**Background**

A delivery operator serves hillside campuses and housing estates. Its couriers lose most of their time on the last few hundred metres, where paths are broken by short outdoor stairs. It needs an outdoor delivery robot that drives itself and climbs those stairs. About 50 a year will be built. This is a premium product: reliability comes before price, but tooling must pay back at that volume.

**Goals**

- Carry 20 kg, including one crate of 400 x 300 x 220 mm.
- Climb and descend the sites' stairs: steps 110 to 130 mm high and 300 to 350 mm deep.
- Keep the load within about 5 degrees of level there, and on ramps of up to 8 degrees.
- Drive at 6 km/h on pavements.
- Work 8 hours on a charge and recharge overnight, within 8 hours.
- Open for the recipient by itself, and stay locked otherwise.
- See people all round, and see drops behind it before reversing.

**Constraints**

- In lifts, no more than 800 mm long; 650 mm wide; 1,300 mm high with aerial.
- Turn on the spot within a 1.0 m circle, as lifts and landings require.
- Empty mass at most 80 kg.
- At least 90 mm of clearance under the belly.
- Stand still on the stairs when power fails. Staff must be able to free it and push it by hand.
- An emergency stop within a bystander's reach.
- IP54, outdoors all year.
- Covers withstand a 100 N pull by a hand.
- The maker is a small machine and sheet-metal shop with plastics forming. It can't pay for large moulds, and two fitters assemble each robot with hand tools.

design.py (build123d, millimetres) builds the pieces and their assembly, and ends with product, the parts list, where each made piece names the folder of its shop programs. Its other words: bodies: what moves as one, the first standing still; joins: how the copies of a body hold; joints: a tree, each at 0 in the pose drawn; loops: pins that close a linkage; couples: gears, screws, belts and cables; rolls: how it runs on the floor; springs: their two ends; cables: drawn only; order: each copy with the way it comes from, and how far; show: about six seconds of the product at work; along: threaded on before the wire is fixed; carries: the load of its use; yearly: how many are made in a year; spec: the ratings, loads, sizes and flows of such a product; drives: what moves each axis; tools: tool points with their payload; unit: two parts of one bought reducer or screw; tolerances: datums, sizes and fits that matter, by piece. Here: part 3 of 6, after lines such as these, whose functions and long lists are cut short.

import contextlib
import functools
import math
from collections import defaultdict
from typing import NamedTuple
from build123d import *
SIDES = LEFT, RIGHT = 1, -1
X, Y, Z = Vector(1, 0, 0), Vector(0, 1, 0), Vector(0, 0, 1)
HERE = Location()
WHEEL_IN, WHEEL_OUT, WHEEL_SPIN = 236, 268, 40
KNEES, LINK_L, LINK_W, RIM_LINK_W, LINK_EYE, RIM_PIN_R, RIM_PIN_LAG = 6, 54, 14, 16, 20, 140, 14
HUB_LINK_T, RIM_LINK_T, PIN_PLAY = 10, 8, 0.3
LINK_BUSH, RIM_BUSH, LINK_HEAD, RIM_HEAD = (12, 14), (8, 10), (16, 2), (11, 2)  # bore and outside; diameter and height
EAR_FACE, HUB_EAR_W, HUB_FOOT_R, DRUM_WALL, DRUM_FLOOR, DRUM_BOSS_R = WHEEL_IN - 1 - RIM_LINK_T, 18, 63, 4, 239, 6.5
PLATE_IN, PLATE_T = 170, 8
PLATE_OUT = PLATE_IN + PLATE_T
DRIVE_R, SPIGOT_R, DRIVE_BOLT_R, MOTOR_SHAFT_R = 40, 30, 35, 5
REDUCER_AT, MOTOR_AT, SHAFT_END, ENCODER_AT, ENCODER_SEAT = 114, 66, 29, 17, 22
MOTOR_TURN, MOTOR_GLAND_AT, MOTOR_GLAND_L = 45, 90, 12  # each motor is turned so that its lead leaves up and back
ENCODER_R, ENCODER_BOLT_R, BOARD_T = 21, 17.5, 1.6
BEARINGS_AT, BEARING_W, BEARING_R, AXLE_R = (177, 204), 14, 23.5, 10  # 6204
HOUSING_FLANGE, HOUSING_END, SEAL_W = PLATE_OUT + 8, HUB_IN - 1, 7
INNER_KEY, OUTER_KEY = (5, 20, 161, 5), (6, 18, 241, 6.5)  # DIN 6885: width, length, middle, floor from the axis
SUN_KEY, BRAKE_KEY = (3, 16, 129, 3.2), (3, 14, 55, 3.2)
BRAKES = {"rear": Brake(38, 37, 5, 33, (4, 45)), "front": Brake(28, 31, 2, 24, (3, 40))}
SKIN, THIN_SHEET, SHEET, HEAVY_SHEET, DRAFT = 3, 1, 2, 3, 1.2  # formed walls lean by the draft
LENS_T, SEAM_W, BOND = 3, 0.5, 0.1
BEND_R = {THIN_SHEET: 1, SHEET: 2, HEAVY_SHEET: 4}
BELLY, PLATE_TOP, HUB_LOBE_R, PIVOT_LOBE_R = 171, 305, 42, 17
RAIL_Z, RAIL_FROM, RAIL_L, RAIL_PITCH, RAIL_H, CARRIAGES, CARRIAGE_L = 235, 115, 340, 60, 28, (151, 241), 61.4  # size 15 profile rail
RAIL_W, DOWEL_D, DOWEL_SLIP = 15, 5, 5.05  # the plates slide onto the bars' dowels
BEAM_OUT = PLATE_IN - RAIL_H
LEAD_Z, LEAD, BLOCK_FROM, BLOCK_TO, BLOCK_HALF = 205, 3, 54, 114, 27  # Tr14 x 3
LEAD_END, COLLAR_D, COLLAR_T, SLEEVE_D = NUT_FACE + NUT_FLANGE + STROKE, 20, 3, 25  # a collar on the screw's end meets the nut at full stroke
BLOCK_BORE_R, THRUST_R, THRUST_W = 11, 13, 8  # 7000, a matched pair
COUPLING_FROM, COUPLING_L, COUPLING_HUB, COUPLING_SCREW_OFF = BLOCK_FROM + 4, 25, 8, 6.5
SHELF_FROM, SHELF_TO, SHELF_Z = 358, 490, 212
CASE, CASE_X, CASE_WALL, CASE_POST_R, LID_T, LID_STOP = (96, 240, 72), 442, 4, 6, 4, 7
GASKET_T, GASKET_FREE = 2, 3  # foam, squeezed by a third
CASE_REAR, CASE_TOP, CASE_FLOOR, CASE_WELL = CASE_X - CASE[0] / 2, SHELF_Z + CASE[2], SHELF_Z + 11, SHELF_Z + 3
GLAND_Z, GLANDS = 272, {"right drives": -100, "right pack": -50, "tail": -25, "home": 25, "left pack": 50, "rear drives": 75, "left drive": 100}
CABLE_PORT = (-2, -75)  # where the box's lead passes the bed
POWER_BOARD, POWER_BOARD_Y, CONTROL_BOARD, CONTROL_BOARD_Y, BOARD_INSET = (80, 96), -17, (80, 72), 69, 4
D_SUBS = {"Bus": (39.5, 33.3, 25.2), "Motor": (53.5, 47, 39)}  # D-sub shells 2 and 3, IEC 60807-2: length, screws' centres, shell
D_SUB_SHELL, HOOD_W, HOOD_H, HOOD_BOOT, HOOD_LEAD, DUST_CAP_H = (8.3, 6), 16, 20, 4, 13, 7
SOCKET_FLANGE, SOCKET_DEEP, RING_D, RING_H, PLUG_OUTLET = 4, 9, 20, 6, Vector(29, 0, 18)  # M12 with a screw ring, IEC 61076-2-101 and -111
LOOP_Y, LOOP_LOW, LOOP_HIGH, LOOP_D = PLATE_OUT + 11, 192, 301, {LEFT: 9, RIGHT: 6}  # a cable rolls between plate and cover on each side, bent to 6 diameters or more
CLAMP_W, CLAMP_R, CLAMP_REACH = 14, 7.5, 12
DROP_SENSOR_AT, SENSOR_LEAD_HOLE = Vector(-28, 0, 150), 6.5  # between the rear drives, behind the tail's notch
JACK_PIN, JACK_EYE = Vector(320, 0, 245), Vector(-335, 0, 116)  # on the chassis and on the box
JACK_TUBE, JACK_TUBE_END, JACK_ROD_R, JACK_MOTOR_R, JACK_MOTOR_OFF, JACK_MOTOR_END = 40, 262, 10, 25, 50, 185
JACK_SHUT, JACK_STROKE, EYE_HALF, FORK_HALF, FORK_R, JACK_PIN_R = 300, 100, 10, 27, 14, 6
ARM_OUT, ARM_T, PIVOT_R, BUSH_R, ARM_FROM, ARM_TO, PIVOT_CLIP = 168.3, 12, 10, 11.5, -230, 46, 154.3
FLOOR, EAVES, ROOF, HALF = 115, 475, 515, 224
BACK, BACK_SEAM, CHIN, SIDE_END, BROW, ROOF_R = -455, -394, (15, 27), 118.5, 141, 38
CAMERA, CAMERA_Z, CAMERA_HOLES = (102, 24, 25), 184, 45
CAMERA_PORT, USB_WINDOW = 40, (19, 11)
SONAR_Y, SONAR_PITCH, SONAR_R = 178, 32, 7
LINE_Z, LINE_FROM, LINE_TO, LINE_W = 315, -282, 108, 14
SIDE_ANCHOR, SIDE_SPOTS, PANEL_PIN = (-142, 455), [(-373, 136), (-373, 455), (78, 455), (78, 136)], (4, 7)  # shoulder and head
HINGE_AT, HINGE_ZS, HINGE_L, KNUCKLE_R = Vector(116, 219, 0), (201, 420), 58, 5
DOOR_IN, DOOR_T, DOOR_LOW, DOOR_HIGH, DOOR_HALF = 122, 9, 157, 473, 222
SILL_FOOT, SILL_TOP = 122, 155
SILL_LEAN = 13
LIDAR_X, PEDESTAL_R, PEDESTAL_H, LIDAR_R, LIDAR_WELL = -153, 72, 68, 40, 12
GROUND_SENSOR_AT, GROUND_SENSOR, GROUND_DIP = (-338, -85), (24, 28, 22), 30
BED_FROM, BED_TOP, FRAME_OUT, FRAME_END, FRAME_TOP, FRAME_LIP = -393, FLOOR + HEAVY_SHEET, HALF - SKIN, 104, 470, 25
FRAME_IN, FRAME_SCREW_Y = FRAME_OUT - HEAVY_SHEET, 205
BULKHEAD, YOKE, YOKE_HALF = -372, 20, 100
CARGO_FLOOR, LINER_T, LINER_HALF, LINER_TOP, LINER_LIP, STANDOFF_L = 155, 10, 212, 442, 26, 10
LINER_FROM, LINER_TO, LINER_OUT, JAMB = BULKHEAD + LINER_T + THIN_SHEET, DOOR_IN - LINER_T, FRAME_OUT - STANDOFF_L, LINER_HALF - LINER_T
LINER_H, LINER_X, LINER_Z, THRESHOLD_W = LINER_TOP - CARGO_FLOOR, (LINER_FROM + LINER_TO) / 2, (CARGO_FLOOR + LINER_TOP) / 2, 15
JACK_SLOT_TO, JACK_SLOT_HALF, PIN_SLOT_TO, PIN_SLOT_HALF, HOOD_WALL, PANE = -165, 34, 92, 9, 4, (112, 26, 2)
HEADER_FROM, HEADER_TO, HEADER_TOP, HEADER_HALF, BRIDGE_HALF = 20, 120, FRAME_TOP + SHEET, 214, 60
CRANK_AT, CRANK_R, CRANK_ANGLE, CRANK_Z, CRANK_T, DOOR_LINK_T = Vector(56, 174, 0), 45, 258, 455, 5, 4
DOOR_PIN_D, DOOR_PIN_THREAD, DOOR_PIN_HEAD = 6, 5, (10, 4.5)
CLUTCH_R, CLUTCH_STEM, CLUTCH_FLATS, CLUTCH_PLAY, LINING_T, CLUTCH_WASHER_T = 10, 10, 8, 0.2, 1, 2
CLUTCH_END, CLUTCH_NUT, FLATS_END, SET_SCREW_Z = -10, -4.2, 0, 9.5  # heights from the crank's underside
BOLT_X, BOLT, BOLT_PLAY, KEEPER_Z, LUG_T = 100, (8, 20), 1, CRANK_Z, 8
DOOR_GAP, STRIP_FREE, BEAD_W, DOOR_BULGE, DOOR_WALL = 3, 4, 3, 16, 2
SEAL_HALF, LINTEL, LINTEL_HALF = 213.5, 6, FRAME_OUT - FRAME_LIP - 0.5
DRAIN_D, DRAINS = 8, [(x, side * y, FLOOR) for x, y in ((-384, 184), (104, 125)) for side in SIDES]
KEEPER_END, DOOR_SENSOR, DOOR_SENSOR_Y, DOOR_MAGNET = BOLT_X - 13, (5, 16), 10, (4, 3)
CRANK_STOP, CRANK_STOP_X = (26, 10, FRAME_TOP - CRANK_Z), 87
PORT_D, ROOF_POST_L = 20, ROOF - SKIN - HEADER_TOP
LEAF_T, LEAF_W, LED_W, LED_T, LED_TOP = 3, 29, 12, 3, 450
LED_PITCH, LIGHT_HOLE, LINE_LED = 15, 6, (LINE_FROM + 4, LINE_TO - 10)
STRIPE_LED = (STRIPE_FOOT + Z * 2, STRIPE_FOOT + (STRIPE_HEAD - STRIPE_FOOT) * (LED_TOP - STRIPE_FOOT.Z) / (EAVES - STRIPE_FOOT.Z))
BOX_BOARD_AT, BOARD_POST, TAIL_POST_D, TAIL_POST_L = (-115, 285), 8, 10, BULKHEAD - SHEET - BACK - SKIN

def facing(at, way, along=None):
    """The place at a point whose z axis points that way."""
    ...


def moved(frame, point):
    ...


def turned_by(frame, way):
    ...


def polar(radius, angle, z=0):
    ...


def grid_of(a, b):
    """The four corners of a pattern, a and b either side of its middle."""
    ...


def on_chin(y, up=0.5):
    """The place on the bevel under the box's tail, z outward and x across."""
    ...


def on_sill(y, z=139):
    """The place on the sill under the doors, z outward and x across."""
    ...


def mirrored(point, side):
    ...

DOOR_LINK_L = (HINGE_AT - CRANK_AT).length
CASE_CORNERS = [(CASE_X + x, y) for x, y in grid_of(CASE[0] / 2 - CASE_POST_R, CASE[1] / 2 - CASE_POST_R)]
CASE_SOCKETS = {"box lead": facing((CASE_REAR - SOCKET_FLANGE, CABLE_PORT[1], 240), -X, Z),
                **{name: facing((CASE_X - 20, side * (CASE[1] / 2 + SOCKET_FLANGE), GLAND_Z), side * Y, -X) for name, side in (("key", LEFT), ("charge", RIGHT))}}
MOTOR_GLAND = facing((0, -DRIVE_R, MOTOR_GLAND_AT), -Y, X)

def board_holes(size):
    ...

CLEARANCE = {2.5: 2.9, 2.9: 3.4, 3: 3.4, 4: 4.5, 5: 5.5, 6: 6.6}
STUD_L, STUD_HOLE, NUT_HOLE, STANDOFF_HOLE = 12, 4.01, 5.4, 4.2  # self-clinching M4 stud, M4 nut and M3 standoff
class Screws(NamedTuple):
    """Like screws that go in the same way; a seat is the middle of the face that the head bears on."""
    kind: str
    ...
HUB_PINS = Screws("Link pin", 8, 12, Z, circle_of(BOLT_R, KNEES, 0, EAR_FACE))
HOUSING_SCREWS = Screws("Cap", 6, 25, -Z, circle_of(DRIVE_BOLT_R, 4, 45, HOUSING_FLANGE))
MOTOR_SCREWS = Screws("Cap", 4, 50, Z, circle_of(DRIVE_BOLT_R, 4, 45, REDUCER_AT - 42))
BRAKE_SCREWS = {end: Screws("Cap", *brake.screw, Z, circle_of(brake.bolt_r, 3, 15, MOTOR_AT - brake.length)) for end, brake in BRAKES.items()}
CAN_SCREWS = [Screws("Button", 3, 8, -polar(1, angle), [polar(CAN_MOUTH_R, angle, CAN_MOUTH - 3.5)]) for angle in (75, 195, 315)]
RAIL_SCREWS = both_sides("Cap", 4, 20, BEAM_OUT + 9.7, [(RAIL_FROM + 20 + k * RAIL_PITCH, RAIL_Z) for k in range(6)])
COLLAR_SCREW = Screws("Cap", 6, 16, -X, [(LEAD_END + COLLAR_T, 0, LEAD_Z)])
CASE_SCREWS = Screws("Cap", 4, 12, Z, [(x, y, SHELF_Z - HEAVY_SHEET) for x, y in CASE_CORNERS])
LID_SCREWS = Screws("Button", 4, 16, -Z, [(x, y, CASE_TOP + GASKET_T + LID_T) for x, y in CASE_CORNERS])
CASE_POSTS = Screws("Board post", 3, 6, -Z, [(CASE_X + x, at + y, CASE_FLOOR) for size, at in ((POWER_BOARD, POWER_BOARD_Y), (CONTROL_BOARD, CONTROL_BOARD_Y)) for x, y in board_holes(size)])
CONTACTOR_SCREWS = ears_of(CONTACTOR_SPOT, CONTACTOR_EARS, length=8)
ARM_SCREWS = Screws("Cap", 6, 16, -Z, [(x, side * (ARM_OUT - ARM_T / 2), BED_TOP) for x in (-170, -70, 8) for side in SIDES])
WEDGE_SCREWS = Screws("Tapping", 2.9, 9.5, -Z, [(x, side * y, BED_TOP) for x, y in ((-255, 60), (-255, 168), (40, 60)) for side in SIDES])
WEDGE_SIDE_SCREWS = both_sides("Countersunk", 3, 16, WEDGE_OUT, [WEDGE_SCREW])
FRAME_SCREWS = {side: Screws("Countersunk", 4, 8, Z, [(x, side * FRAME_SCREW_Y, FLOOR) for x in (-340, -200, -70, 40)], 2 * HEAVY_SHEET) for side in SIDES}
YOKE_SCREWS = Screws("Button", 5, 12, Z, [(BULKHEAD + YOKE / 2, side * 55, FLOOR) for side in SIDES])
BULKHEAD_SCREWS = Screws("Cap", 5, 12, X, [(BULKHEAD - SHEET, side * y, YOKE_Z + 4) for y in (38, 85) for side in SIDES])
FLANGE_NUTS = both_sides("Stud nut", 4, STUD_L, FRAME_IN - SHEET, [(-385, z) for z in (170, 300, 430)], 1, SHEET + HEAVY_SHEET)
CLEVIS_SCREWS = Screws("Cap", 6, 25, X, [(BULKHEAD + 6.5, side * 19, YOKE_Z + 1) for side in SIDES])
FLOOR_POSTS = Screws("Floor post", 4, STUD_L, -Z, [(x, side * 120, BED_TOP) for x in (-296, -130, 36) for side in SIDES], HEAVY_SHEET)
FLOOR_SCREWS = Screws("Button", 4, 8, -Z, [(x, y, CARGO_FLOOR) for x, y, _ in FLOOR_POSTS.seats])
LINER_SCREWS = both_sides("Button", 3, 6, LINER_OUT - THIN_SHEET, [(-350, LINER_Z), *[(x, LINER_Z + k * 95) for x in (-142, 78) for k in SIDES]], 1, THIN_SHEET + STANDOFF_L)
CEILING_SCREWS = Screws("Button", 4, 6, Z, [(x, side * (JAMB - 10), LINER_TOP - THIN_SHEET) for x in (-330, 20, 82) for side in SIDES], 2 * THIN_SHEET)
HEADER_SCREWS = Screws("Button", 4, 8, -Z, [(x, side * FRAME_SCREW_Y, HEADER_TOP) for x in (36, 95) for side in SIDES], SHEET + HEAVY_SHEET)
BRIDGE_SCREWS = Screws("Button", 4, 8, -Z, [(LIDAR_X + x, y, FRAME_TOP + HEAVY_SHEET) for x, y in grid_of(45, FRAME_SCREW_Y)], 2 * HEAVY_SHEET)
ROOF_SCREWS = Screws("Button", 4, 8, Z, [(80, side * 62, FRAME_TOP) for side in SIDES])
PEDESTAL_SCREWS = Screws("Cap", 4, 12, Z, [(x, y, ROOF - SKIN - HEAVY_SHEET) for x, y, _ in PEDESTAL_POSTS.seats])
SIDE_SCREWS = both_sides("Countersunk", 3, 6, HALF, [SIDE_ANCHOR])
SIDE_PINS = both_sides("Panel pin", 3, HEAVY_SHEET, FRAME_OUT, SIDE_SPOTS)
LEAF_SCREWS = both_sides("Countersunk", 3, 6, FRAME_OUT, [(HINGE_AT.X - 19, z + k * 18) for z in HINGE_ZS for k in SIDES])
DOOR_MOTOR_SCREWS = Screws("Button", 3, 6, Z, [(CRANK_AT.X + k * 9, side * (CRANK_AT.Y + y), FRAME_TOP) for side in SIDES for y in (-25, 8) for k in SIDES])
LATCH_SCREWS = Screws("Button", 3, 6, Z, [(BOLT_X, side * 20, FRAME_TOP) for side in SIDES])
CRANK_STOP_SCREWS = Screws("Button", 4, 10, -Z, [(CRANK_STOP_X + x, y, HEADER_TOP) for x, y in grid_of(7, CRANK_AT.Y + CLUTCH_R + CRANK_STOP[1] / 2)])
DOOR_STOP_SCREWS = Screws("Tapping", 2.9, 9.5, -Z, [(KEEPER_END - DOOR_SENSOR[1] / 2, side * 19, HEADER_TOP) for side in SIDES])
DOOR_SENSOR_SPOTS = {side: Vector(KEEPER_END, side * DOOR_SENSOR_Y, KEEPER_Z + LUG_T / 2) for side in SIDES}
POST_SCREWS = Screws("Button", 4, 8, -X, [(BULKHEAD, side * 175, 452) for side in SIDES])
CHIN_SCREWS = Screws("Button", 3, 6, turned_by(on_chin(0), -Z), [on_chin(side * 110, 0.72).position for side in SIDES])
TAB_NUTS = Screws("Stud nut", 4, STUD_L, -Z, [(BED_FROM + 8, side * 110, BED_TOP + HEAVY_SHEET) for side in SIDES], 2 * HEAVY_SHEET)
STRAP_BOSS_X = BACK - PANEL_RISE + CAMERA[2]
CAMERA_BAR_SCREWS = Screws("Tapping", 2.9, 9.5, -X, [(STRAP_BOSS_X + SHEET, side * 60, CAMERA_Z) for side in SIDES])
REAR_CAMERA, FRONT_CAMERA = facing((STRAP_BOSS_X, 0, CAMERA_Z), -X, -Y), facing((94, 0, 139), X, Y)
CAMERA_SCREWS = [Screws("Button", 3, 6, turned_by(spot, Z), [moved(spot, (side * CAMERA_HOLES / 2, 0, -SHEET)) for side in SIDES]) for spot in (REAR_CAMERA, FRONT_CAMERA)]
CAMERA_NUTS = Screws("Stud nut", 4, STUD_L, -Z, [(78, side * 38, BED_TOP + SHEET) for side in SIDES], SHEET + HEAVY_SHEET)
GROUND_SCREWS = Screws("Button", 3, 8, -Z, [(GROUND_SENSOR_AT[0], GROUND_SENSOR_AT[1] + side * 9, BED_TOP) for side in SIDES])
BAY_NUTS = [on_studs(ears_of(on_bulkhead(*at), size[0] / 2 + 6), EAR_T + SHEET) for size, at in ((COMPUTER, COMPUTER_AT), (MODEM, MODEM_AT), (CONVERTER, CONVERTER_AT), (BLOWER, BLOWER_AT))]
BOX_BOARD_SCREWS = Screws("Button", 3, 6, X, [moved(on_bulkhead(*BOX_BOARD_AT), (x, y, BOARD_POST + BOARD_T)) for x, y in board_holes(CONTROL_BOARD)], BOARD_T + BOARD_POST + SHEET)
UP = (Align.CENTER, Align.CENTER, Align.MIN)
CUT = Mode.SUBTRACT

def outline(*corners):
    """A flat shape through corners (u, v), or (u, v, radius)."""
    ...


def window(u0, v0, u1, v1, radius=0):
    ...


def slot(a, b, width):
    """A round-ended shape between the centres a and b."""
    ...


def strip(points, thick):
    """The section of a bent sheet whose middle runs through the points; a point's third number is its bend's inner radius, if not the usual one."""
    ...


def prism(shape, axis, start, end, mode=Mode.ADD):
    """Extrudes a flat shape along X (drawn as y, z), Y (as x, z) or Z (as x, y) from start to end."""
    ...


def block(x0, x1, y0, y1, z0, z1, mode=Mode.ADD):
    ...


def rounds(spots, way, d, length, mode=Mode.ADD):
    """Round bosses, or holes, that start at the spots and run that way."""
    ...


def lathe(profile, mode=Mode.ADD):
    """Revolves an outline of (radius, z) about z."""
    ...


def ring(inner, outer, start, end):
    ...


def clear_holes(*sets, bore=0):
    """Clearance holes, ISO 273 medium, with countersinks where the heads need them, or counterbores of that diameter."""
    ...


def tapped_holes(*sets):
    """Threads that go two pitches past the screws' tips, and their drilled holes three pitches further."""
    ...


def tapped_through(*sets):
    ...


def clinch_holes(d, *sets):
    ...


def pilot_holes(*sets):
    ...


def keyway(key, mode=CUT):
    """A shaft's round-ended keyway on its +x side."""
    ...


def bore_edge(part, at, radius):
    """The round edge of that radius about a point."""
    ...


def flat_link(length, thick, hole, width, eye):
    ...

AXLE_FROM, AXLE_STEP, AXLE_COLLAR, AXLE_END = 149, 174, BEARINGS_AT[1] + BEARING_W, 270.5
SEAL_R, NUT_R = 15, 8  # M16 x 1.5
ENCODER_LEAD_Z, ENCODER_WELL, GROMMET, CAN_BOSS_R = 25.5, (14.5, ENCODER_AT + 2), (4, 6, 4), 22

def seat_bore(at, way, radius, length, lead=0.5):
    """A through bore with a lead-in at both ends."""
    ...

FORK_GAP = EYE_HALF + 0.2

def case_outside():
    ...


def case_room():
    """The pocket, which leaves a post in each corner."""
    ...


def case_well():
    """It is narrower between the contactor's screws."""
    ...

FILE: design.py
def make_electronics_case():
    with BuildPart() as case:
        prism(case_outside(), Z, SHELF_Z, CASE_TOP)
        rounds([(x, y, CASE_TOP) for x, y in CASE_CORNERS], Z, LID_STOP, GASKET_T)  # the lid stops on these
        prism(case_room(), Z, CASE_FLOOR, CASE_TOP, CUT)
        prism(case_well(), Z, CASE_WELL, CASE_FLOOR, CUT)
        rounds([(CASE_REAR, y, GLAND_Z) for y in GLANDS.values()], X, 16, CASE_WALL + 8, CUT)  # M16 x 1.5 for glands and sockets
        for spot in CASE_SOCKETS.values():
            rounds([spot.position], turned_by(spot, -Z), 16, CASE_WALL + 8, CUT)
        tapped_holes(CASE_SCREWS, LID_SCREWS, CASE_POSTS, CONTACTOR_SCREWS)
    return case.part


def make_case_gasket():
    with BuildPart() as gasket:
        prism(case_outside(), Z, CASE_TOP, CASE_TOP + GASKET_FREE)
        prism(case_room(), Z, CASE_TOP, CASE_TOP + GASKET_FREE, CUT)
        rounds([(x, y, CASE_TOP) for x, y in CASE_CORNERS], Z, LID_STOP + 0.2, GASKET_FREE, CUT)
    return gasket.part


def make_case_lid():
    with BuildPart() as lid:
        prism(case_outside(), Z, CASE_TOP + GASKET_T, CASE_TOP + GASKET_T + LID_T)
        clear_holes(LID_SCREWS)
    return lid.part


def circuit_board(size):
    with BuildPart() as board:
        Box(*size, BOARD_T, align=UP)
        rounds([(x, y, 0) for x, y in board_holes(size)], Z, 3.2, BOARD_T, CUT)
    return board.part


def make_power_board():
    return circuit_board(POWER_BOARD)


def make_control_board():
    return circuit_board(CONTROL_BOARD)


# ---- Box frame
def camera_face(play=0):
    return window(-CAMERA[0] / 2 - play, -CAMERA[1] / 2 - play, CAMERA[0] / 2 + play, CAMERA[1] / 2 + play, 9 + play)


def make_bed():
    """Its front edge is bent up as the sill under the doors."""
    mid, inward = FLOOR + HEAVY_SHEET / 2, turned_by(on_sill(0), -Z) * HEAVY_SHEET / 2
    top = on_sill(0, SILL_TOP).position + inward
    with BuildPart() as bed:
        prism(strip([(BED_FROM, mid), (top.X - (top.Z - mid) * math.tan(math.radians(SILL_LEAN)), mid), (top.X, top.Z)], HEAVY_SHEET), Y, -FRAME_OUT, FRAME_OUT)
        prism(window(BULKHEAD + YOKE, -JACK_SLOT_HALF, JACK_SLOT_TO, JACK_SLOT_HALF, 4), Z, FLOOR, BED_TOP, CUT)  # the actuator lies down into it
        prism(window(JACK_EYE.X - PIN_SLOT_HALF, 0, JACK_EYE.X + PIN_SLOT_HALF, PIN_SLOT_TO, 4), Z, FLOOR, BED_TOP, CUT)  # the way in for the rod's pin
        rounds([(*CABLE_PORT, FLOOR)], Z, 16.2, HEAVY_SHEET, CUT)  # for an M16 gland
        extrude(on_sill(0) * camera_face(-2), amount=-HEAVY_SHEET, mode=CUT)
        with Locations(*[on_sill(side * SONAR_Y + k * SONAR_PITCH / 2) for side in SIDES for k in SIDES]):
            Cylinder(SONAR_R + 0.1, 10, mode=CUT)
        rounds([(*GROUND_SENSOR_AT, FLOOR)], Z, SENSOR_LEAD_HOLE, HEAVY_SHEET, CUT)
        rounds(DRAINS, Z, DRAIN_D, HEAVY_SHEET, CUT)
        clear_holes(ARM_SCREWS, WEDGE_SCREWS, YOKE_SCREWS, GROUND_SCREWS, *FRAME_SCREWS.values())
        clinch_holes(STUD_HOLE, FLOOR_POSTS, TAB_NUTS, CAMERA_NUTS)
    return bed.part


def make_pivot_arm():
    r = PIVOT_LOBE_R
    with BuildPart() as arm:
        prism(outline((ARM_FROM, FLOOR), (ARM_FROM, FLOOR - 20, 4), (-r, 44, 3), (-r, -r, r - 1), (r, -r, r - 1), (r, 52, 20), (ARM_TO, FLOOR - 8, 4), (ARM_TO, FLOOR)), Y, ARM_OUT - ARM_T, ARM_OUT)
        for opening in ([(-158, FLOOR - 12, 3), (-158, 91, 3), (-82, 72, 6), (-82, FLOOR - 12, 6)], [(-58, FLOOR - 12, 6), (-58, 68, 6), (-8, 60, 6), (-8, FLOOR - 12, 6)]):
            prism(outline(*opening), Y, ARM_OUT - ARM_T, ARM_OUT, CUT)
        seat_bore((0, ARM_OUT, 0), -Y, BUSH_R, ARM_T)
        tapped_holes(ARM_SCREWS)
        tapped_through(WEDGE_SIDE_SCREWS[LEFT])
    return arm.part


def make_yoke():
    with BuildPart() as yoke:
        block(BULKHEAD, BULKHEAD + YOKE, -YOKE_HALF, YOKE_HALF, BED_TOP, BED_TOP + YOKE)
        tapped_through(YOKE_SCREWS._replace(length=YOKE), BULKHEAD_SCREWS._replace(length=YOKE))
        clear_holes(CLEVIS_SCREWS, bore=11)
    return yoke.part

CLEVIS_FOOT, CLEVIS_SLOT = BULKHEAD + YOKE, JACK_EYE.X - JACK_ROD_R - 1
CLEVIS_SIDE = [(CLEVIS_FOOT, BED_TOP + YOKE), (CLEVIS_FOOT, JACK_EYE.Z - 13), (JACK_EYE.X + 13, JACK_EYE.Z - 13, 13), (JACK_EYE.X + 13, BED_TOP + YOKE, 13)]


def make_clevis():
    with BuildPart() as clevis:
        prism(outline(*CLEVIS_SIDE), Y, -FORK_HALF, FORK_HALF)
        block(CLEVIS_SLOT, 0, -FORK_GAP, FORK_GAP, 0, CARGO_FLOOR, CUT)
        seat_bore(JACK_EYE - Y * FORK_HALF, Y, JACK_PIN_R, 2 * FORK_HALF)
        tapped_holes(CLEVIS_SCREWS)
    return clevis.part


def make_slot_hood():
    """Elastic sealant holds it on bed and yoke; it shuts the box off from the actuator's slots."""
    top, low, knee = BED_TOP + YOKE + 3, BED_TOP + 5, JACK_EYE.X + 19

    def dome(wall, lid, mode):
        prism(outline((CLEVIS_FOOT, BED_TOP), (CLEVIS_FOOT, top - lid), (knee - lid, top - lid), (knee + 8 - lid, low - lid), (JACK_SLOT_TO + wall, low - lid), (JACK_SLOT_TO + wall, BED_TOP)),
              Y, -JACK_SLOT_HALF - wall, JACK_SLOT_HALF + wall, mode)
        block(CLEVIS_FOOT, JACK_EYE.X + PIN_SLOT_HALF + wall, 0, PIN_SLOT_TO + wall, BED_TOP, BED_TOP + 10 - lid, mode)

    with BuildPart() as hood:
        dome(HOOD_WALL, 0, Mode.ADD)
        dome(0, 2, CUT)
        block(CLEVIS_FOOT - 6, CLEVIS_FOOT, -JACK_SLOT_HALF - HOOD_WALL, JACK_SLOT_HALF + HOOD_WALL, BED_TOP + YOKE, top)
    return hood.part


def make_camera_pane():
    with BuildPart() as pane:
        extrude(window(-PANE[0] / 2, -PANE[1] / 2, PANE[0] / 2, PANE[1] / 2, 6), amount=PANE[2])
    return pane.part


def side_frame(side):
    mid, lip = HEAVY_SHEET / 2, side * (FRAME_OUT - FRAME_LIP)
    with BuildPart() as frame:
        prism(strip([(lip, BED_TOP + mid), (side * (FRAME_OUT - mid), BED_TOP + mid), (side * (FRAME_OUT - mid), FRAME_TOP - mid), (lip, FRAME_TOP - mid)], HEAVY_SHEET), X, BED_FROM, FRAME_END)
        windows = [window(-350, 142, -155, 298, 15), window(-130, 142, 65, 298, 15), window(-370, 332, -334, 442, 15), window(-280, 332, -155, 442, 15), window(-130, 332, 65, 442, 15)]
        lamps = [slot((LINE_LED[0] + 6, LINE_Z), (LINE_LED[1] - 6, LINE_Z), 7), slot(*[(p.X, p.Z + k * 6) for p, k in zip(STRIPE_LED, SIDES)], 7)]
        for opening in windows + lamps:
            prism(opening, Y, side * FRAME_IN, side * FRAME_OUT, CUT)
        clear_holes(LEAF_SCREWS[side])
        tapped_through(SIDE_SCREWS[side], SIDE_PINS[side])
        clinch_holes(STANDOFF_HOLE, LINER_SCREWS[side])
        clinch_holes(NUT_HOLE, FRAME_SCREWS[side], HEADER_SCREWS, BRIDGE_SCREWS)
        clinch_holes(STUD_HOLE, FLANGE_NUTS[side])
    return frame.part


def make_left_side_frame():
    return side_frame(LEFT)


def make_right_side_frame():
    return side_frame(RIGHT)


def make_bulkhead():
    x, y, low, high = BULKHEAD - SHEET / 2, FRAME_IN - SHEET / 2, BED_TOP + 8, FRAME_TOP - 8
    with BuildPart() as bulkhead:
        prism(strip([(BED_FROM, -y), (x, -y), (x, y), (BED_FROM, y)], SHEET), Z, low, high)
        for side in SIDES:  # the harness passes under the cargo floor
            prism(window(side * 125, low - 10, side * 190, CARGO_FLOOR - 5, 6), X, BULKHEAD - SHEET, BULKHEAD, CUT)
        for opening in (window(-52, 165, 52, 275, 15), window(-190, 170, -72, 236, 15), window(-52, 390, 20, 445, 15)):
            prism(opening, X, BULKHEAD - SHEET, BULKHEAD, CUT)
        clear_holes(BULKHEAD_SCREWS, *FLANGE_NUTS.values(), POST_SCREWS)
        clinch_holes(STUD_HOLE, *BAY_NUTS)
        clinch_holes(STANDOFF_HOLE, BOX_BOARD_SCREWS)
    return bulkhead.part


def make_cargo_floor():
    """It runs on to the sill, so that what drips off the doors stays outside."""
    y, z, sill = LINER_HALF - SHEET / 2, CARGO_FLOOR - SHEET / 2, on_sill(0, CARGO_FLOOR - SHEET).position.X - HEAVY_SHEET - 0.3
    with BuildPart() as floor:
        prism(strip([(-y, z - 15), (-y, z), (y, z), (y, z - 15)], SHEET), X, BULKHEAD + 1, DOOR_IN - 1)
        block(0, sill, 2 * SHEET - LINER_HALF, LINER_HALF - 2 * SHEET, CARGO_FLOOR - SHEET, CARGO_FLOOR)
        clear_holes(FLOOR_SCREWS)
    return floor.part


def make_header():
    z = FRAME_TOP + SHEET / 2
    with BuildPart() as header:
        prism(strip([(HEADER_FROM + 1, z + 15), (HEADER_FROM + 1, z), (HEADER_TO - 1, z), (HEADER_TO - 1, z + 15)], SHEET), Y, -HEADER_HALF, HEADER_HALF)
        rounds([mirrored(CRANK_AT, side) + Z * FRAME_TOP for side in SIDES], Z, 10, SHEET, CUT)
        prism(window(BOLT_X - BOLT[0] / 2 - 1, -BOLT[1] / 2 - 1, BOLT_X + BOLT[0] / 2 + 1, BOLT[1] / 2 + 1, 1), Z, FRAME_TOP, HEADER_TOP, CUT)
        clear_holes(HEADER_SCREWS, DOOR_MOTOR_SCREWS, LATCH_SCREWS, ROOF_SCREWS, CRANK_STOP_SCREWS, DOOR_STOP_SCREWS)
    return header.part


def make_roof_bridge():
    foot, top = FRAME_TOP + HEAVY_SHEET / 2, ROOF - SKIN - HEAVY_SHEET / 2
    with BuildPart() as bridge:
        prism(strip([(-HEADER_HALF, foot), (-188, foot), (-170, top), (170, top), (188, foot), (HEADER_HALF, foot)], HEAVY_SHEET), X, LIDAR_X - BRIDGE_HALF, LIDAR_X + BRIDGE_HALF)
        rounds([(LIDAR_X, 0, ROOF)], -Z, PORT_D, 10, CUT)
        for side in SIDES:
            prism(window(LIDAR_X - 36, side * 80, LIDAR_X + 36, side * 155, 12), Z, EAVES, ROOF, CUT)
        clear_holes(BRIDGE_SCREWS, PEDESTAL_SCREWS)
    return bridge.part


def make_chin_tab():
    seat = CHIN_SCREWS.seats[0]
    pad = [moved(on_chin(0, 0.72), (0, up, -SKIN - 0.1 - HEAVY_SHEET / 2)) for up in (-14, 6)]
    foot = BED_TOP + HEAVY_SHEET / 2
    with BuildPart() as tab:
        prism(strip([(BULKHEAD - 3, foot), (BACK_SEAM, foot), *[(p.X, p.Z) for p in sorted(pad, key=lambda p: p.Z)]], HEAVY_SHEET), Y, seat.Y - 8, seat.Y + 8)
        clear_holes(TAB_NUTS)
        tapped_through(CHIN_SCREWS)
    return tab.part


def make_tail_post():
    with BuildPart() as post:
        Cylinder(TAIL_POST_D / 2, TAIL_POST_L, align=UP)
        tapped_holes(Screws("Button", 4, 8, Z, [(0, 0, 0)]), Screws("Button", 4, 8, -Z, [(0, 0, TAIL_POST_L)]))
    return post.part


def plug_window(y, z):
    """Either end of a camera's lead passes through it: USB-A, 16 x 8, is the larger."""
    return window(y - USB_WINDOW[0] / 2, z - USB_WINDOW[1] / 2, y + USB_WINDOW[0] / 2, z + USB_WINDOW[1] / 2, 2)


def make_camera_bar():
    with BuildPart() as bar:
        prism(window(-67, CAMERA_Z - 10, 67, CAMERA_Z + 10, 3), X, STRAP_BOSS_X, STRAP_BOSS_X + SHEET)
        prism(plug_window(CAMERA_PORT, CAMERA_Z), X, STRAP_BOSS_X, STRAP_BOSS_X + SHEET, CUT)
        clear_holes(CAMERA_BAR_SCREWS, CAMERA_SCREWS[0])
    return bar.part


def make_camera_bracket():
    x, z = FRONT_CAMERA.position.X - SHEET / 2, BED_TOP + SHEET / 2
    with BuildPart() as bracket:
        prism(strip([(x - 24, z), (x, z), (x, CARGO_FLOOR - 5)], SHEET), Y, -55, 55)
        prism(plug_window(-CAMERA_PORT, FRONT_CAMERA.position.Z), X, x - SHEET, x + SHEET, CUT)
        clear_holes(CAMERA_NUTS, CAMERA_SCREWS[1])
    return bracket.part


def make_door_crank():
    with BuildPart() as crank:
        extrude(slot((0, 0), (CRANK_R, 0), 2 * CLUTCH_R), amount=CRANK_T)
        rounds([(0, 0, 0)], Z, 10.2, CRANK_T, CUT)
        rounds([(CRANK_R, 0, 0)], Z, DOOR_PIN_THREAD, CRANK_T, CUT)  # tapped
    return crank.part


CLUTCH_PROFILE = [(3, CLUTCH_END), (CLUTCH_STEM / 2 - 0.6, CLUTCH_END), (CLUTCH_STEM / 2, CLUTCH_END + 0.6), (CLUTCH_STEM / 2, CRANK_T + LINING_T),
                  (CLUTCH_R, CRANK_T + LINING_T), (CLUTCH_R, 12.5), (CLUTCH_R - 0.5, 13), (3, 13)]  # M10 x 1


def make_clutch_hub():
    """A disc spring presses the crank between two linings with 320 N: it slips at 1.8 N m, under the motor's peak, so that a hand can't break the gears."""
    with BuildPart() as hub:
        lathe(CLUTCH_PROFILE)
        rounds([(0, 0, SET_SCREW_Z)], Y, 4, CLUTCH_R, CUT)  # M4 for the set screw
        for side in SIDES:
            block(side * CLUTCH_FLATS / 2, side * CLUTCH_R, -CLUTCH_R, CLUTCH_R, CLUTCH_END, FLATS_END, CUT)
    return hub.part


def make_clutch_washer():
    """The hub's flats turn it, so that the second lining drives too, and spring and nut carry no torque."""
    with BuildPart() as washer:
        with BuildSketch() as hole:
            Circle((CLUTCH_STEM + CLUTCH_PLAY) / 2)
            Rectangle(CLUTCH_FLATS + CLUTCH_PLAY, 2 * CLUTCH_R, mode=Mode.INTERSECT)
        Cylinder(CLUTCH_R, CLUTCH_WASHER_T, align=UP)
        extrude(hole.sketch, amount=CLUTCH_WASHER_T, mode=CUT)
    return washer.part


def make_door_link():
    return flat_link(DOOR_LINK_L, DOOR_LINK_T, DOOR_PIN_D + 0.1, LINK_W, LINK_W)


def make_crank_stop():
    """The crank meets it when the door is 102 degrees open, before the door's heel can touch the side panel."""
    with BuildPart() as stop:
        with Locations((CRANK_STOP_X, CRANK_STOP_SCREWS.seats[0][1], CRANK_Z)):
            Box(*CRANK_STOP, align=UP)
        tapped_through(CRANK_STOP_SCREWS)
    return stop.part


def make_door_stop():
    """The keepers shut against it, in line with the bolt; the clutches then slip, and the motors' counts start anew."""
    with BuildPart() as stop:
        prism(window(-24, KEEPER_Z - 1, 24, FRAME_TOP), X, KEEPER_END - DOOR_SENSOR[1], KEEPER_END)
        rounds(DOOR_SENSOR_SPOTS.values(), -X, DOOR_SENSOR[0] + BOND, DOOR_SENSOR[1], CUT)
        pilot_holes(DOOR_STOP_SCREWS)
    return stop.part


def foam_panel(length, width, *openings):
    with BuildPart() as panel:
        Box(length, width, LINER_T, align=UP)
        for opening in openings:
            extrude(opening, amount=LINER_T, mode=CUT)
    return panel.part


def make_side_liner():
    """A washable wall on the frame's standoffs; the right one is turned over. Its front flange is the jamb behind the seal."""
    y, lip, mid = LINER_OUT - THIN_SHEET / 2, LINER_OUT - LINER_LIP, THIN_SHEET / 2
    with BuildPart() as liner:
        prism(strip([(lip, CARGO_FLOOR + mid), (y, CARGO_FLOOR + mid), (y, LINER_TOP - mid), (lip, LINER_TOP - mid)], THIN_SHEET), X, LINER_FROM, LINER_TO - THRESHOLD_W - 0.5)
        prism(strip([(0, y), (LINER_TO - mid, y), (LINER_TO - mid, JAMB)], THIN_SHEET), Z, CARGO_FLOOR + 2, LINER_TOP - 2)
        clear_holes(LINER_SCREWS[LEFT])
        rounds([(x, y, CARGO_FLOOR) for x, y, _ in CEILING_SCREWS.on(LEFT).seats], Z, CLEARANCE[4], LINER_H, CUT)
    return liner.part


def make_back_liner():
    """It keeps the computer's warmth from the goods."""
    return foam_panel(2 * LINER_OUT, LINER_H)


def make_back_wall():
    with BuildPart() as wall:
        prism(window(-LINER_OUT, CARGO_FLOOR, LINER_OUT, LINER_TOP, 2), X, LINER_FROM - THIN_SHEET, LINER_FROM)
    return wall.part


def seal_angle(start, z, edge):
    """A sheet between the jambs, whose front edge is bent to back the seal."""
    x = LINER_TO - THIN_SHEET / 2
    prism(strip([(start, z), (x, z), (x, edge)], THIN_SHEET), Y, 0.5 - JAMB, JAMB - 0.5)


def make_threshold():
    with BuildPart() as threshold:
        seal_angle(LINER_TO - THRESHOLD_W, CARGO_FLOOR + THIN_SHEET / 2, CARGO_FLOOR + LINER_T)
    return threshold.part


def make_top_liner():
    """It is screwed to the side liners, and slides out forward; the door gear and the screws of roof and tail are behind it."""
    with BuildPart() as liner:
        seal_angle(LINER_FROM - 5, LINER_TOP + THIN_SHEET / 2, LINER_TOP - LINER_T)
        clinch_holes(NUT_HOLE, CEILING_SCREWS)
    return liner.part


def make_meeting_strip():
    with BuildPart() as seal:
        block(DOOR_IN, DOOR_IN + DOOR_T - 2, DOOR_GAP / 2, DOOR_GAP / 2 - STRIP_FREE, DOOR_LOW + 3, DOOR_HIGH - 3)
    return seal.part


def make_door_seal():
    """A closed frame round cargo room and door gear. Impregnated soft foam, 4 kPa as the doors' beads squeeze it by 30 %: with the head seal, 0.9 N m on each door."""
    half = (FRAME_TOP - CARGO_FLOOR) / 2
    return foam_panel(2 * SEAL_HALF, 2 * half, window(-JAMB, LINER_T - half, JAMB, half - LINTEL))


def make_lintel():
    """It backs the top of the door seal."""
    with BuildPart() as lintel:
        block(LINER_TO - LINTEL, LINER_TO, -LINTEL_HALF, LINTEL_HALF, FRAME_TOP - LINTEL, FRAME_TOP)
    return lintel.part


def jamb(side):
    """Set in sealant behind the door's slit, it shuts the wall's cavity from the bed to the roof's brow."""
    back, rib, cap, lean = FRAME_END + BOND, HEADER_HALF + BOND, EAVES + 1, math.radians(SILL_LEAN)
    sill = lambda z: on_sill(0, z).position.X - HEAVY_SHEET / math.cos(lean) - BOND
    foot, floor_edge = BED_TOP + BOND, LINER_HALF + BOND
    with BuildPart() as filler:
        corners = [(FRAME_OUT, CARGO_FLOOR), (LINER_OUT + BOND, CARGO_FLOOR), (LINER_OUT + BOND, LINER_TOP - 2 + BOND), (JAMB, LINER_TOP - 2 + BOND), (JAMB, FRAME_TOP - LINTEL),
                   (LINTEL_HALF + BOND, FRAME_TOP - LINTEL), (LINTEL_HALF + BOND, FRAME_TOP), (FRAME_OUT, FRAME_TOP)]
        prism(outline(*[(side * y, z) for y, z in corners]), X, back, LINER_TO)
        prism(outline((back, foot), (sill(foot), foot, BEND_R[HEAVY_SHEET]), (sill(SILL_TOP), SILL_TOP), (SIDE_END, SILL_TOP), (SIDE_END, FRAME_TOP), (HEADER_TO, FRAME_TOP), (HEADER_TO, cap),
                      (BROW - SKIN - SEAM_W, cap), (BROW - SKIN - SEAM_W, cap + 2), (back, cap + 2)), Y, side * rib, side * (FRAME_OUT - BOND))
        prism(outline((back, CARGO_FLOOR - 5), (sill(CARGO_FLOOR - 5), CARGO_FLOOR - 5), (sill(SILL_TOP), SILL_TOP), (back, SILL_TOP)), Y, side * (floor_edge - 2 * SHEET), side * rib)
        prism(window(0, FLOOR, side * floor_edge, CARGO_FLOOR + 1, 1), X, 0, DOOR_IN - 1 + BOND, CUT)  # the cargo floor's flange
        block(0, BROW, side * (FRAME_OUT - BOND), side * HALF, FLOOR, ROOF, CUT)
        block(0, BROW, side * (FRAME_OUT - SEAM_W), side * HALF, EAVES, ROOF, CUT)
        for z in HINGE_ZS:
            block(0, BROW, side * (FRAME_IN - LEAF_T - BOND), side * HALF, z - HINGE_L / 2 - 0.2, z + HINGE_L / 2 + 0.2, CUT)
            block(LINER_TO, BROW, 0, side * HALF, z - HINGE_L / 2 - 0.2, z + HINGE_L / 2 + 0.2, CUT)
    return filler.part


def make_left_jamb():
    return jamb(LEFT)


def make_right_jamb():
    return jamb(RIGHT)


def make_head_seal():
    return foam_panel(2 * JAMB, LINER_T)


def make_brow_seal():
    """It shuts the gap between the header and the roof's brow."""
    return foam_panel(BROW - HEADER_TO - 1.5, 2 * HEADER_HALF)


# ---- Bought: fasteners
CAP_HEAD, KEY_SIZE = {2.5: 4.5, 3: 5.5, 4: 7, 5: 8.5, 6: 10}, {2.5: 2, 3: 2.5, 4: 3, 5: 4, 6: 5}


def hexagon(flats, start, end, mode=Mode.ADD):
    with BuildSketch() as shape:
        RegularPolygon(flats / 2, 6, major_radius=False)
    prism(shape.sketch, Z, start, end, mode)


def turned(profile):
    with BuildPart() as part:
        lathe(profile)
    return part.part


def make_screw(kind, d, length):
    r = d / 2
    shank = [(0, -length), (0.77 * r, -length), (r, 0.12 * d - length)]
    head = {"Cap": lambda R=CAP_HEAD.get(d, 0) / 2: [(r, 0), (R, 0), (R, 0.9 * d), (0.9 * R, d), (0, d)],
            "Button": lambda: [(r, 0), (0.95 * d, 0), (0.95 * d, 0.08 * d), (0.82 * d, 0.3 * d), (0.42 * d, 0.55 * d), (0, 0.55 * d)],
            "Countersunk": lambda: [(r, -0.62 * d), (1.12 * d, 0), (0, 0)],
            "Tapping": lambda: [(r, 0), (2.75, 0), (2.75, 1.4), (1.8, 2.4), (0, 2.4)]}[kind]()
    top = head[-1][1]
    with BuildPart() as screw:
        lathe(([(0, -length), (0.3, -length), (r, 0.8 * d - length)] if kind == "Tapping" else shank) + head)
        hexagon(KEY_SIZE[d] if kind == "Cap" else 0.62 * d, top - (0.55 if kind == "Cap" else 0.33) * d, top, CUT)
    return screw.part


class Stepped(NamedTuple):
    """A shoulder screw: its shoulder, its thread and its head, each by diameter and length."""
    shoulder: tuple
    thread: tuple
    head: tuple


STEPPED = {  # the limiter's are drawn up to 9 kN, so that their shoulders don't lift under 20 N m
    "Link pin": Stepped((LINK_BUSH[0], HUB_LINK_T + PIN_PLAY), (HUB_PINS.d, HUB_PINS.length), LINK_HEAD),
    "Knee pin": Stepped((LINK_BUSH[0], HUB_LINK_T + PIN_PLAY), (HUB_PINS.d, RIM_LINK_T), LINK_HEAD),
    "Door pin": Stepped((DOOR_PIN_D, DOOR_LINK_T + PIN_PLAY), (DOOR_PIN_THREAD, LUG_T), DOOR_PIN_HEAD),
    "Crank pin": Stepped((DOOR_PIN_D, DOOR_LINK_T + PIN_PLAY), (DOOR_PIN_THREAD, CRANK_T), DOOR_PIN_HEAD)}


def make_shoulder_screw(name):
    """The shoulder's end is at z = 0."""
    (d, high), (m, long), (head, thick) = STEPPED[name]
    r, top = d / 2 - 0.01, high + thick
    with BuildPart() as screw:
        lathe([(0, -long), (0.4 * m, -long), (m / 2, 0.1 * m - long), (m / 2, 0), (r, 0), (r, high), (head / 2, high), (head / 2, top - 0.5), (head / 2 - 0.5, top), (0, top)])
        hexagon(d / 2, top - 0.4 * d, top, CUT)
    return screw.part


RIM_PIN_GRIP, RIM_CLIP, JACK_CLIP_SIZE = WHEEL_OUT - EAR_FACE, (6, 12, 0.7), (9, 18.5, 1.1)  # DIN 6799: groove, outside, thickness


def make_rim_pin():
    """Its plain shank runs through tyre and link; the head bears at z = 0."""
    r, head, end = RIM_BUSH[0] / 2 - 0.01, RIM_HEAD[0] / 2, -RIM_PIN_GRIP - 3
    with BuildPart() as pin:
        lathe([(0, end), (r - 0.7, end), (r, end + 0.7), (r, 0), (head, 0), (head, RIM_HEAD[1], 1.5), (0, RIM_HEAD[1])])
        lathe(ring(RIM_CLIP[0] / 2, head, -RIM_PIN_GRIP - RIM_CLIP[2] - 0.04, -RIM_PIN_GRIP), CUT)
    return pin.part


def make_wrapped_bush(bore, outside, length):
    with BuildPart() as bush:
        lathe(ring(bore / 2, outside / 2, 0, length))
        chamfer([edge for z in (0, length) for edge in bore_edge(bush, (0, 0, z), outside / 2)], 0.3)
    return bush.part


def make_panel_pin():
    """The shoulder's end is at z = 0."""
    shoulder, head, high, thread = PANEL_PIN[0] / 2, PANEL_PIN[1] / 2, SKIN + 0.1, SIDE_PINS[LEFT].length
    with BuildPart() as screw:
        lathe([(0, -thread), (1.2, -thread), (1.5, 0.3 - thread), (1.5, 0), (shoulder, 0), (shoulder, high), (head, high), (head, high + 0.6), (head - 0.5, high + 1), (0, high + 1)])
        hexagon(2, high - 1, high + 1, CUT)
    return screw.part


def make_post(d, length, thread):
    with BuildPart() as post:
        hexagon(CAP_HEAD[d], 0, length)
        rounds([(0, 0, 0)], -Z, d, thread)
        rounds([(0, 0, length)], -Z, d, min(length - 2, 10), CUT)
    return post.part


def make_nut(d, flats, high):
    with BuildPart() as nut:
        hexagon(flats, 0, high)
        lathe([(d / 2, 0), (flats / 2, 0), (0.6 * flats, 0.06 * flats), (0.6 * flats, high - 0.06 * flats), (flats / 2, high), (d / 2, high)], Mode.INTERSECT)
    return nut.part


def make_clinch_stud():
    return turned([(0, 0), (2, 0), (2, STUD_L - 0.5), (1.55, STUD_L), (0, STUD_L)])


def make_dowel(length):
    r = DOWEL_D / 2
    return turned([(0, 0), (r - 0.2, 0), (r, 0.8), (r, length - 0.8), (r - 0.2, length), (0, length)])


def make_clinch_nut():
    return turned([(2, -0.9), (NUT_HOLE / 2, -0.9), (NUT_HOLE / 2, 0), (3.95, 0), (3.95, 2), (2, 2)])


def make_floor_post():
    length = CARGO_FLOOR - SHEET - BED_TOP
    with BuildPart() as post:
        hexagon(CAP_HEAD[4], 0, length)
        rounds([(0, 0, 0), (0, 0, length - 12)], Z, 4, 12, CUT)
    return post.part


def make_roof_post():
    return turned([(2, 0), (4, 0), (4, ROOF_POST_L - 1.2), (11.5, ROOF_POST_L - 1.2), (11.5, ROOF_POST_L), (0, ROOF_POST_L), (0, 12), (2, 12)])


def make_disc_spring():
    """As it is unloaded."""
    return turned([(5.1, 0), (CLUTCH_R, 0.55), (CLUTCH_R, 1.35), (5.1, 0.8)])


def make_o_ring(radius):
    with BuildPart() as seal:
        Torus(radius + 1, 1)
    return seal.part


def make_stud_nut():
    with BuildPart() as nut:
        hexagon(7, 0, 3.2)
        lathe([(0, 3.2), (3.3, 3.2), (2.8, 5), (0, 5)])
        rounds([(0, 0, 0)], Z, 4, 5, CUT)
    return nut.part


def make_set_screw():
    with BuildPart() as screw:
        lathe([(0, -6), (1.25, -6), (2, -5.25), (2, 0), (0, 0)])
        hexagon(2, -2.5, 0, CUT)
    return screw.part


def make_ring(bore, outside, thick):
    return turned(ring(bore / 2, outside / 2, 0, thick))


def make_race(bore, outside, wide, edge):
    """A ball bearing's ring, with its edges broken."""
    with BuildPart() as race:
        lathe(ring(bore / 2, outside / 2, 0, wide))
        chamfer(race.edges().filter_by(GeomType.CIRCLE), edge)
    return race.part


def make_circlip(bore, outside, thick, lug, gap):
    """DIN 471 with its lugs outward, DIN 472 (a negative lug) with them inward."""
    with BuildPart() as clip:
        lathe(ring(bore / 2, outside / 2, 0, thick))
        middle = (bore if lug > 0 else outside) / 2 + lug / 2
        eyes = [polar(middle, 270 + side * math.degrees((gap + abs(lug)) / 2 / middle)) for side in SIDES]
        rounds(eyes, Z, abs(lug) - 0.2, thick)
        rounds(eyes, Z, 0.4 * abs(lug), thick, CUT)
        block(-gap / 2, gap / 2, -outside, 0, 0, thick, CUT)
    return clip.part


def make_e_clip(groove, outside, thick):
    throat, mouth = 0.42 * groove, 0.55 * groove
    with BuildPart() as clip:
        lathe(ring(groove / 2, outside / 2, 0, thick))
        prism(outline((-throat, 0), (-throat, -throat), (-mouth, -2 * mouth), (mouth, -2 * mouth), (throat, -throat), (throat, 0)), Z, 0, thick, CUT)
    return clip.part


def make_key(key):
    with BuildPart() as part:
        keyway(key, Mode.ADD)
    return part.part


def make_panel_grommet():
    """The panel's face is at z = 0."""
    with BuildPart() as grommet:
        rounds([(0, 0, 0), (0, 0, -HEAVY_SHEET - 2)], Z, PORT_D + 5, 2)
        fillet(grommet.edges(), 0.8)
        rounds([(0, 0, 0)], -Z, PORT_D, HEAVY_SHEET)
        rounds([(0, 0, 2)], -Z, 15, HEAVY_SHEET + 4, CUT)
        fillet([edge for z in (2, -HEAVY_SHEET - 2) for edge in bore_edge(grommet, (0, 0, z), 7.5)], 0.4)
    return grommet.part


def make_loop_clamp(d):
    """Its screw draws the slit shut on the cable's jacket."""
    high = LOOP_Y - PLATE_OUT
    with BuildPart() as clamp:
        prism(outline((-CLAMP_R, 0), (CLAMP_REACH + 5, 0), (CLAMP_REACH + 5, high + CLAMP_R), (-CLAMP_R, high + CLAMP_R, CLAMP_R)), Y, -CLAMP_W / 2, CLAMP_W / 2)
        seat_bore((0, -CLAMP_W / 2, high), Y, d / 2, CLAMP_W)
        block(0, 2 * CLAMP_REACH, -CLAMP_W, CLAMP_W, high - 0.4, high + 0.4, CUT)
        rounds([(CLAMP_REACH, 0, 0)], Z, CLEARANCE[4], high + CLAMP_R, CUT)
    return clamp.part


def d_shell(shell, play=0):
    half, high = D_SUBS[shell][2] / 2 + play, D_SUB_SHELL[0] / 2 + play
    narrow = half - 2 * high * math.tan(math.radians(10))
    return outline((-narrow, -high, 2.5), (narrow, -high, 2.5), (half, high, 2.5), (-half, high, 2.5))


def jack_screws(shell, high, place=HERE):
    """They draw a plug or cap of that height onto its socket's gasket."""
    return Screws("Button", 3, high + 5, turned_by(place, -Z), [moved(place, (side * D_SUBS[shell][1] / 2, 0, high)) for side in SIDES])


def make_d_sub(shell, high=HOOD_H):
    """An overmoulded plug, whose lead leaves along x, or a low cap."""
    half = D_SUBS[shell][0] / 2
    with BuildPart() as plug:
        extrude(window(-half, -HOOD_W / 2, half, HOOD_W / 2, 2), amount=high)
        if high == HOOD_H:
            prism(slot((0, HOOD_LEAD - 4), (0, HOOD_LEAD), 12), X, half, half + HOOD_BOOT)
        prism(d_shell(shell, 0.1), Z, 0, D_SUB_SHELL[1] + 0.1, CUT)
        chamfer(plug.faces().sort_by(Axis.Z)[0].inner_wires()[0].edges(), 0.4)
        clear_holes(jack_screws(shell, high))
    return plug.part


def make_angled_plug():
    """Its lead leaves along x; the socket's face is at z = 0."""
    body = RING_D / 2 - 0.5
    with BuildPart() as plug:
        lathe([(0, -SOCKET_DEEP), (5.4, -SOCKET_DEEP), (5.4, 0.5 - SOCKET_DEEP), (4.95, 0.5 - SOCKET_DEEP), (4.95, RING_H), (body, RING_H), (body, PLUG_OUTLET.Z + body, 3), (0, PLUG_OUTLET.Z + body)])
        rounds([PLUG_OUTLET], -X, 13, PLUG_OUTLET.X)
    return plug.part


def make_plug_ring():
    return turned([(5, 0.5 - SOCKET_DEEP), (6, 0.5 - SOCKET_DEEP), (6, 0), (RING_D / 2, 0), (RING_D / 2, RING_H), (5, RING_H)])


def make_case_socket():
    """Its plug's ring stops at z = 0."""
    with BuildPart() as socket:
        hexagon(19, -SOCKET_FLANGE, 0)
        rounds([(0, 0, -SOCKET_FLANGE)], -Z, 16, 8)
        rounds([(0, 0, 0)], -Z, 12, SOCKET_DEEP, CUT)
    return socket.part


def make_drain_valve():
    """It ends flush with the top of the sheet, whose underside is at z = 0."""
    r = DRAIN_D / 2
    return turned([(0, -6), (1, -6), (3, -1.5), (r + 1.5, -1.5), (r + 1.5, 0), (r + 0.02, 0), (r + 0.02, HEAVY_SHEET - 0.5), (r - 0.5, HEAVY_SHEET), (2, HEAVY_SHEET), (2, -1.5), (0, -5.5)])


def make_grommet():
    bore, outside, length = GROMMET
    return turned([(bore / 2, -length), (outside / 2, -length), (outside / 2, 0), (outside / 2 + 1, 0), (outside / 2 + 1, 1.5), (bore / 2, 1.5)])


def make_gland():
    with BuildPart() as gland:
        lathe([(5, -8), (8, -8), (8, 0), (7.6, 0), (7.6, 5.5), (10.6, 5.5), (10.6, 19), (7.6, 25), (5, 25)])
        hexagon(19, 0, 3.5)
        rounds([(0, 0, 0)], Z, 10, 4, CUT)
    return gland.part

# ---- Bought: wheel drives
def keyed_bore(radius, key, start, end):
    rounds([(0, 0, start)], Z, 2 * radius, end - start, CUT)
    block(0, key[3] + key[0] + 0.2, -key[0] / 2, key[0] / 2, start, end, CUT)


def make_reducer_case():
    with BuildPart() as case:
        lathe([(8, REDUCER_AT), (DRIVE_R, REDUCER_AT), (DRIVE_R, 126), (DRIVE_R - 1, 127), (DRIVE_R - 1, 157), (DRIVE_R, 158), (DRIVE_R, PLATE_IN), (SPIGOT_R - 0.02, PLATE_IN),
               (SPIGOT_R - 0.02, AXLE_STEP - 1.5), (SPIGOT_R - 0.5, AXLE_STEP - 1), (12, AXLE_STEP - 1), (12, 170.1), (15.1, 170.1), (15.1, 145.5), (9, 145.5), (9, 145.1),
               (12.1, 145.1), (12.1, REDUCER_AT + 3.9), (8, REDUCER_AT + 3.9)])
        tapped_holes(HOUSING_SCREWS, MOTOR_SCREWS)
    return case.part


def make_reducer_input():
    with BuildPart() as sun:
        rounds([(0, 0, REDUCER_AT + 4)], Z, 24, 27)
        rounds([(0, 0, 145)], Z, 16, 2)
        keyed_bore(MOTOR_SHAFT_R, SUN_KEY, REDUCER_AT, 142)
    return sun.part


def make_reducer_output():
    with BuildPart() as carrier:
        rounds([(0, 0, 145.6)], Z, 30, 24.4)
        rounds([(0, 0, 145.6)], Z, 23.8, 27)
        rounds([(0, 0, 145)], Z, 16.1, 2.05, CUT)
        keyed_bore(8, INNER_KEY, AXLE_FROM - 1, AXLE_STEP)
    return carrier.part


STACK, END_SHIELD, TIP_ROOM = (78, 104), 9.5, 1


def make_motor_case():
    """Its end is tapped for either brake, and its own lead leaves by a gland."""
    with BuildPart() as gland:
        lathe([(3.5, -2), (7.5, -2), (7.5, MOTOR_GLAND_L - 4), (5, MOTOR_GLAND_L), (3.5, MOTOR_GLAND_L)])
    with BuildPart() as case:
        lathe([(MOTOR_SHAFT_R + 0.05, MOTOR_AT), (DRIVE_R - 0.5, MOTOR_AT), (DRIVE_R, MOTOR_AT + 1), (DRIVE_R, REDUCER_AT), (MOTOR_SHAFT_R + 0.05, REDUCER_AT)])
        lathe(ring(0, 30, MOTOR_AT + END_SHIELD, REDUCER_AT - 5), CUT)
        lathe(ring(DRIVE_R - 1, DRIVE_R, STACK[0], STACK[1]), CUT)
        add(MOTOR_GLAND * gland.part)
        with Locations(Rot(0, 0, MOTOR_TURN)):
            clear_holes(MOTOR_SCREWS, bore=7.6)
        for screws in (*BRAKE_SCREWS.values(), *CAN_SCREWS):
            rounds(screws.seats, screws.way, screws.d, screws.length + TIP_ROOM, CUT)
    return case.part


def make_motor_stator():
    return turned([(22, STACK[0] - 2.5), (28, STACK[0] - 2.5), (28, STACK[0]), (30, STACK[0]), (30, STACK[1]), (28, STACK[1]), (28, STACK[1] + 4), (22, STACK[1] + 4),
                   (22, STACK[1]), (20.5, STACK[1]), (20.5, STACK[0]), (22, STACK[0])])


def make_motor_rotor():
    with BuildPart() as rotor:
        lathe(ring(0, MOTOR_SHAFT_R, SHAFT_END, 140))
        lathe(ring(0, 7, MOTOR_AT + END_SHIELD + 0.1, REDUCER_AT - 5.1))
        lathe(ring(0, 20, *STACK))
        keyway(SUN_KEY, Mode.ADD)
        keyway(BRAKE_KEY, Mode.ADD)
    return rotor.part


BRAKE_DISC, BRAKE_GAP, BRAKE_HUB = 5.5, 0.15, (9, 14)


def make_brake_body(end):
    """It is drawn released."""
    brake, screws = BRAKES[end], BRAKE_SCREWS[end]
    with BuildPart() as body:
        lathe(ring(BRAKE_HUB[0] + 0.5, brake.r, MOTOR_AT - brake.length, MOTOR_AT))
        lathe(ring(0, brake.r, MOTOR_AT - brake.flange - BRAKE_DISC - 2 * BRAKE_GAP, MOTOR_AT - brake.flange), CUT)
        rounds(screws.seats, Z, screws.d + 3, brake.length)
        clear_holes(screws)
    return body.part


def make_brake_disc(end):
    brake = BRAKES[end]
    face, rim = MOTOR_AT - brake.flange - BRAKE_GAP, brake.bolt_r - brake.screw[0] - 0.5
    with BuildPart() as disc:
        lathe([(0, face), (rim, face), (rim, face - BRAKE_DISC), (BRAKE_HUB[0], face - BRAKE_DISC), (BRAKE_HUB[0], face - BRAKE_HUB[1]), (0, face - BRAKE_HUB[1])])
        keyed_bore(MOTOR_SHAFT_R, BRAKE_KEY, SHAFT_END, MOTOR_AT)
    return disc.part


def make_shaft_seal():
    return turned([(BEARING_R, 0), (BEARING_R, SEAL_W), (SEAL_R, SEAL_W), (SEAL_R + 1, SEAL_W - 2), (SEAL_R + 1, 3.5), (SEAL_R, 2), (SEAL_R + 2.5, 1), (SEAL_R + 2.5, SEAL_W - 2),
                   (BEARING_R - 1.8, SEAL_W - 2), (BEARING_R - 1.8, 0)])


# ---- Bought: slide; rails lie along x and stand on z = 0
def rail_section(play=0):
    half = [(7.5, 0), (7.5, 6.75), (5.5, 8.7), (5.5, 10.2), (7.5, 12), (7.5, 15 + play)]
    return outline(*[(w + play, z) for w, z in half], *[(-w - play, z) for w, z in half[::-1]])


def make_rail():
    with BuildPart() as rail:
        prism(rail_section(), X, RAIL_FROM, RAIL_FROM + RAIL_L)
        clear_holes(Screws("Cap", 4, 20, -Z, [(x, 0, y - BEAM_OUT) for x, y, _ in RAIL_SCREWS[LEFT].seats]), bore=7.5)
    return rail.part


def make_carriage():
    with BuildPart() as carriage:
        block(-19.7, 19.7, -17, 17, 4.3, RAIL_H)
        block(-CARRIAGE_L / 2, CARRIAGE_L / 2, -16.5, 16.5, 4.3, RAIL_H - 1.2)
        prism(rail_section(0.1), X, -CARRIAGE_L, CARRIAGE_L, CUT)
        rounds([(x, y, RAIL_H) for x, y in grid_of(13, 13)], -Z, 4, 5, CUT)
    return carriage.part


LEAD_AXIS = facing((0, 0, LEAD_Z), X, Y)  # along the lead screw, z as the chassis' x
THRUST_FROM, SENSOR_TIP = BLOCK_TO - 2 * THRUST_W, BLOCK_TO + HEAVY_SHEET + 1


def make_lead_screw():
    with BuildPart() as screw:
        lathe([(0, COUPLING_FROM + 13.5), (4, COUPLING_FROM + 13.5), (4, THRUST_FROM - 9), (5, THRUST_FROM - 9), (5, BLOCK_TO), (7, BLOCK_TO), (7, LEAD_END - 1.5), (5.5, LEAD_END), (0, LEAD_END)])
        rounds([(0, 0, LEAD_END)], -Z, COLLAR_SCREW.d, COLLAR_SCREW.length, CUT)
    return screw.part
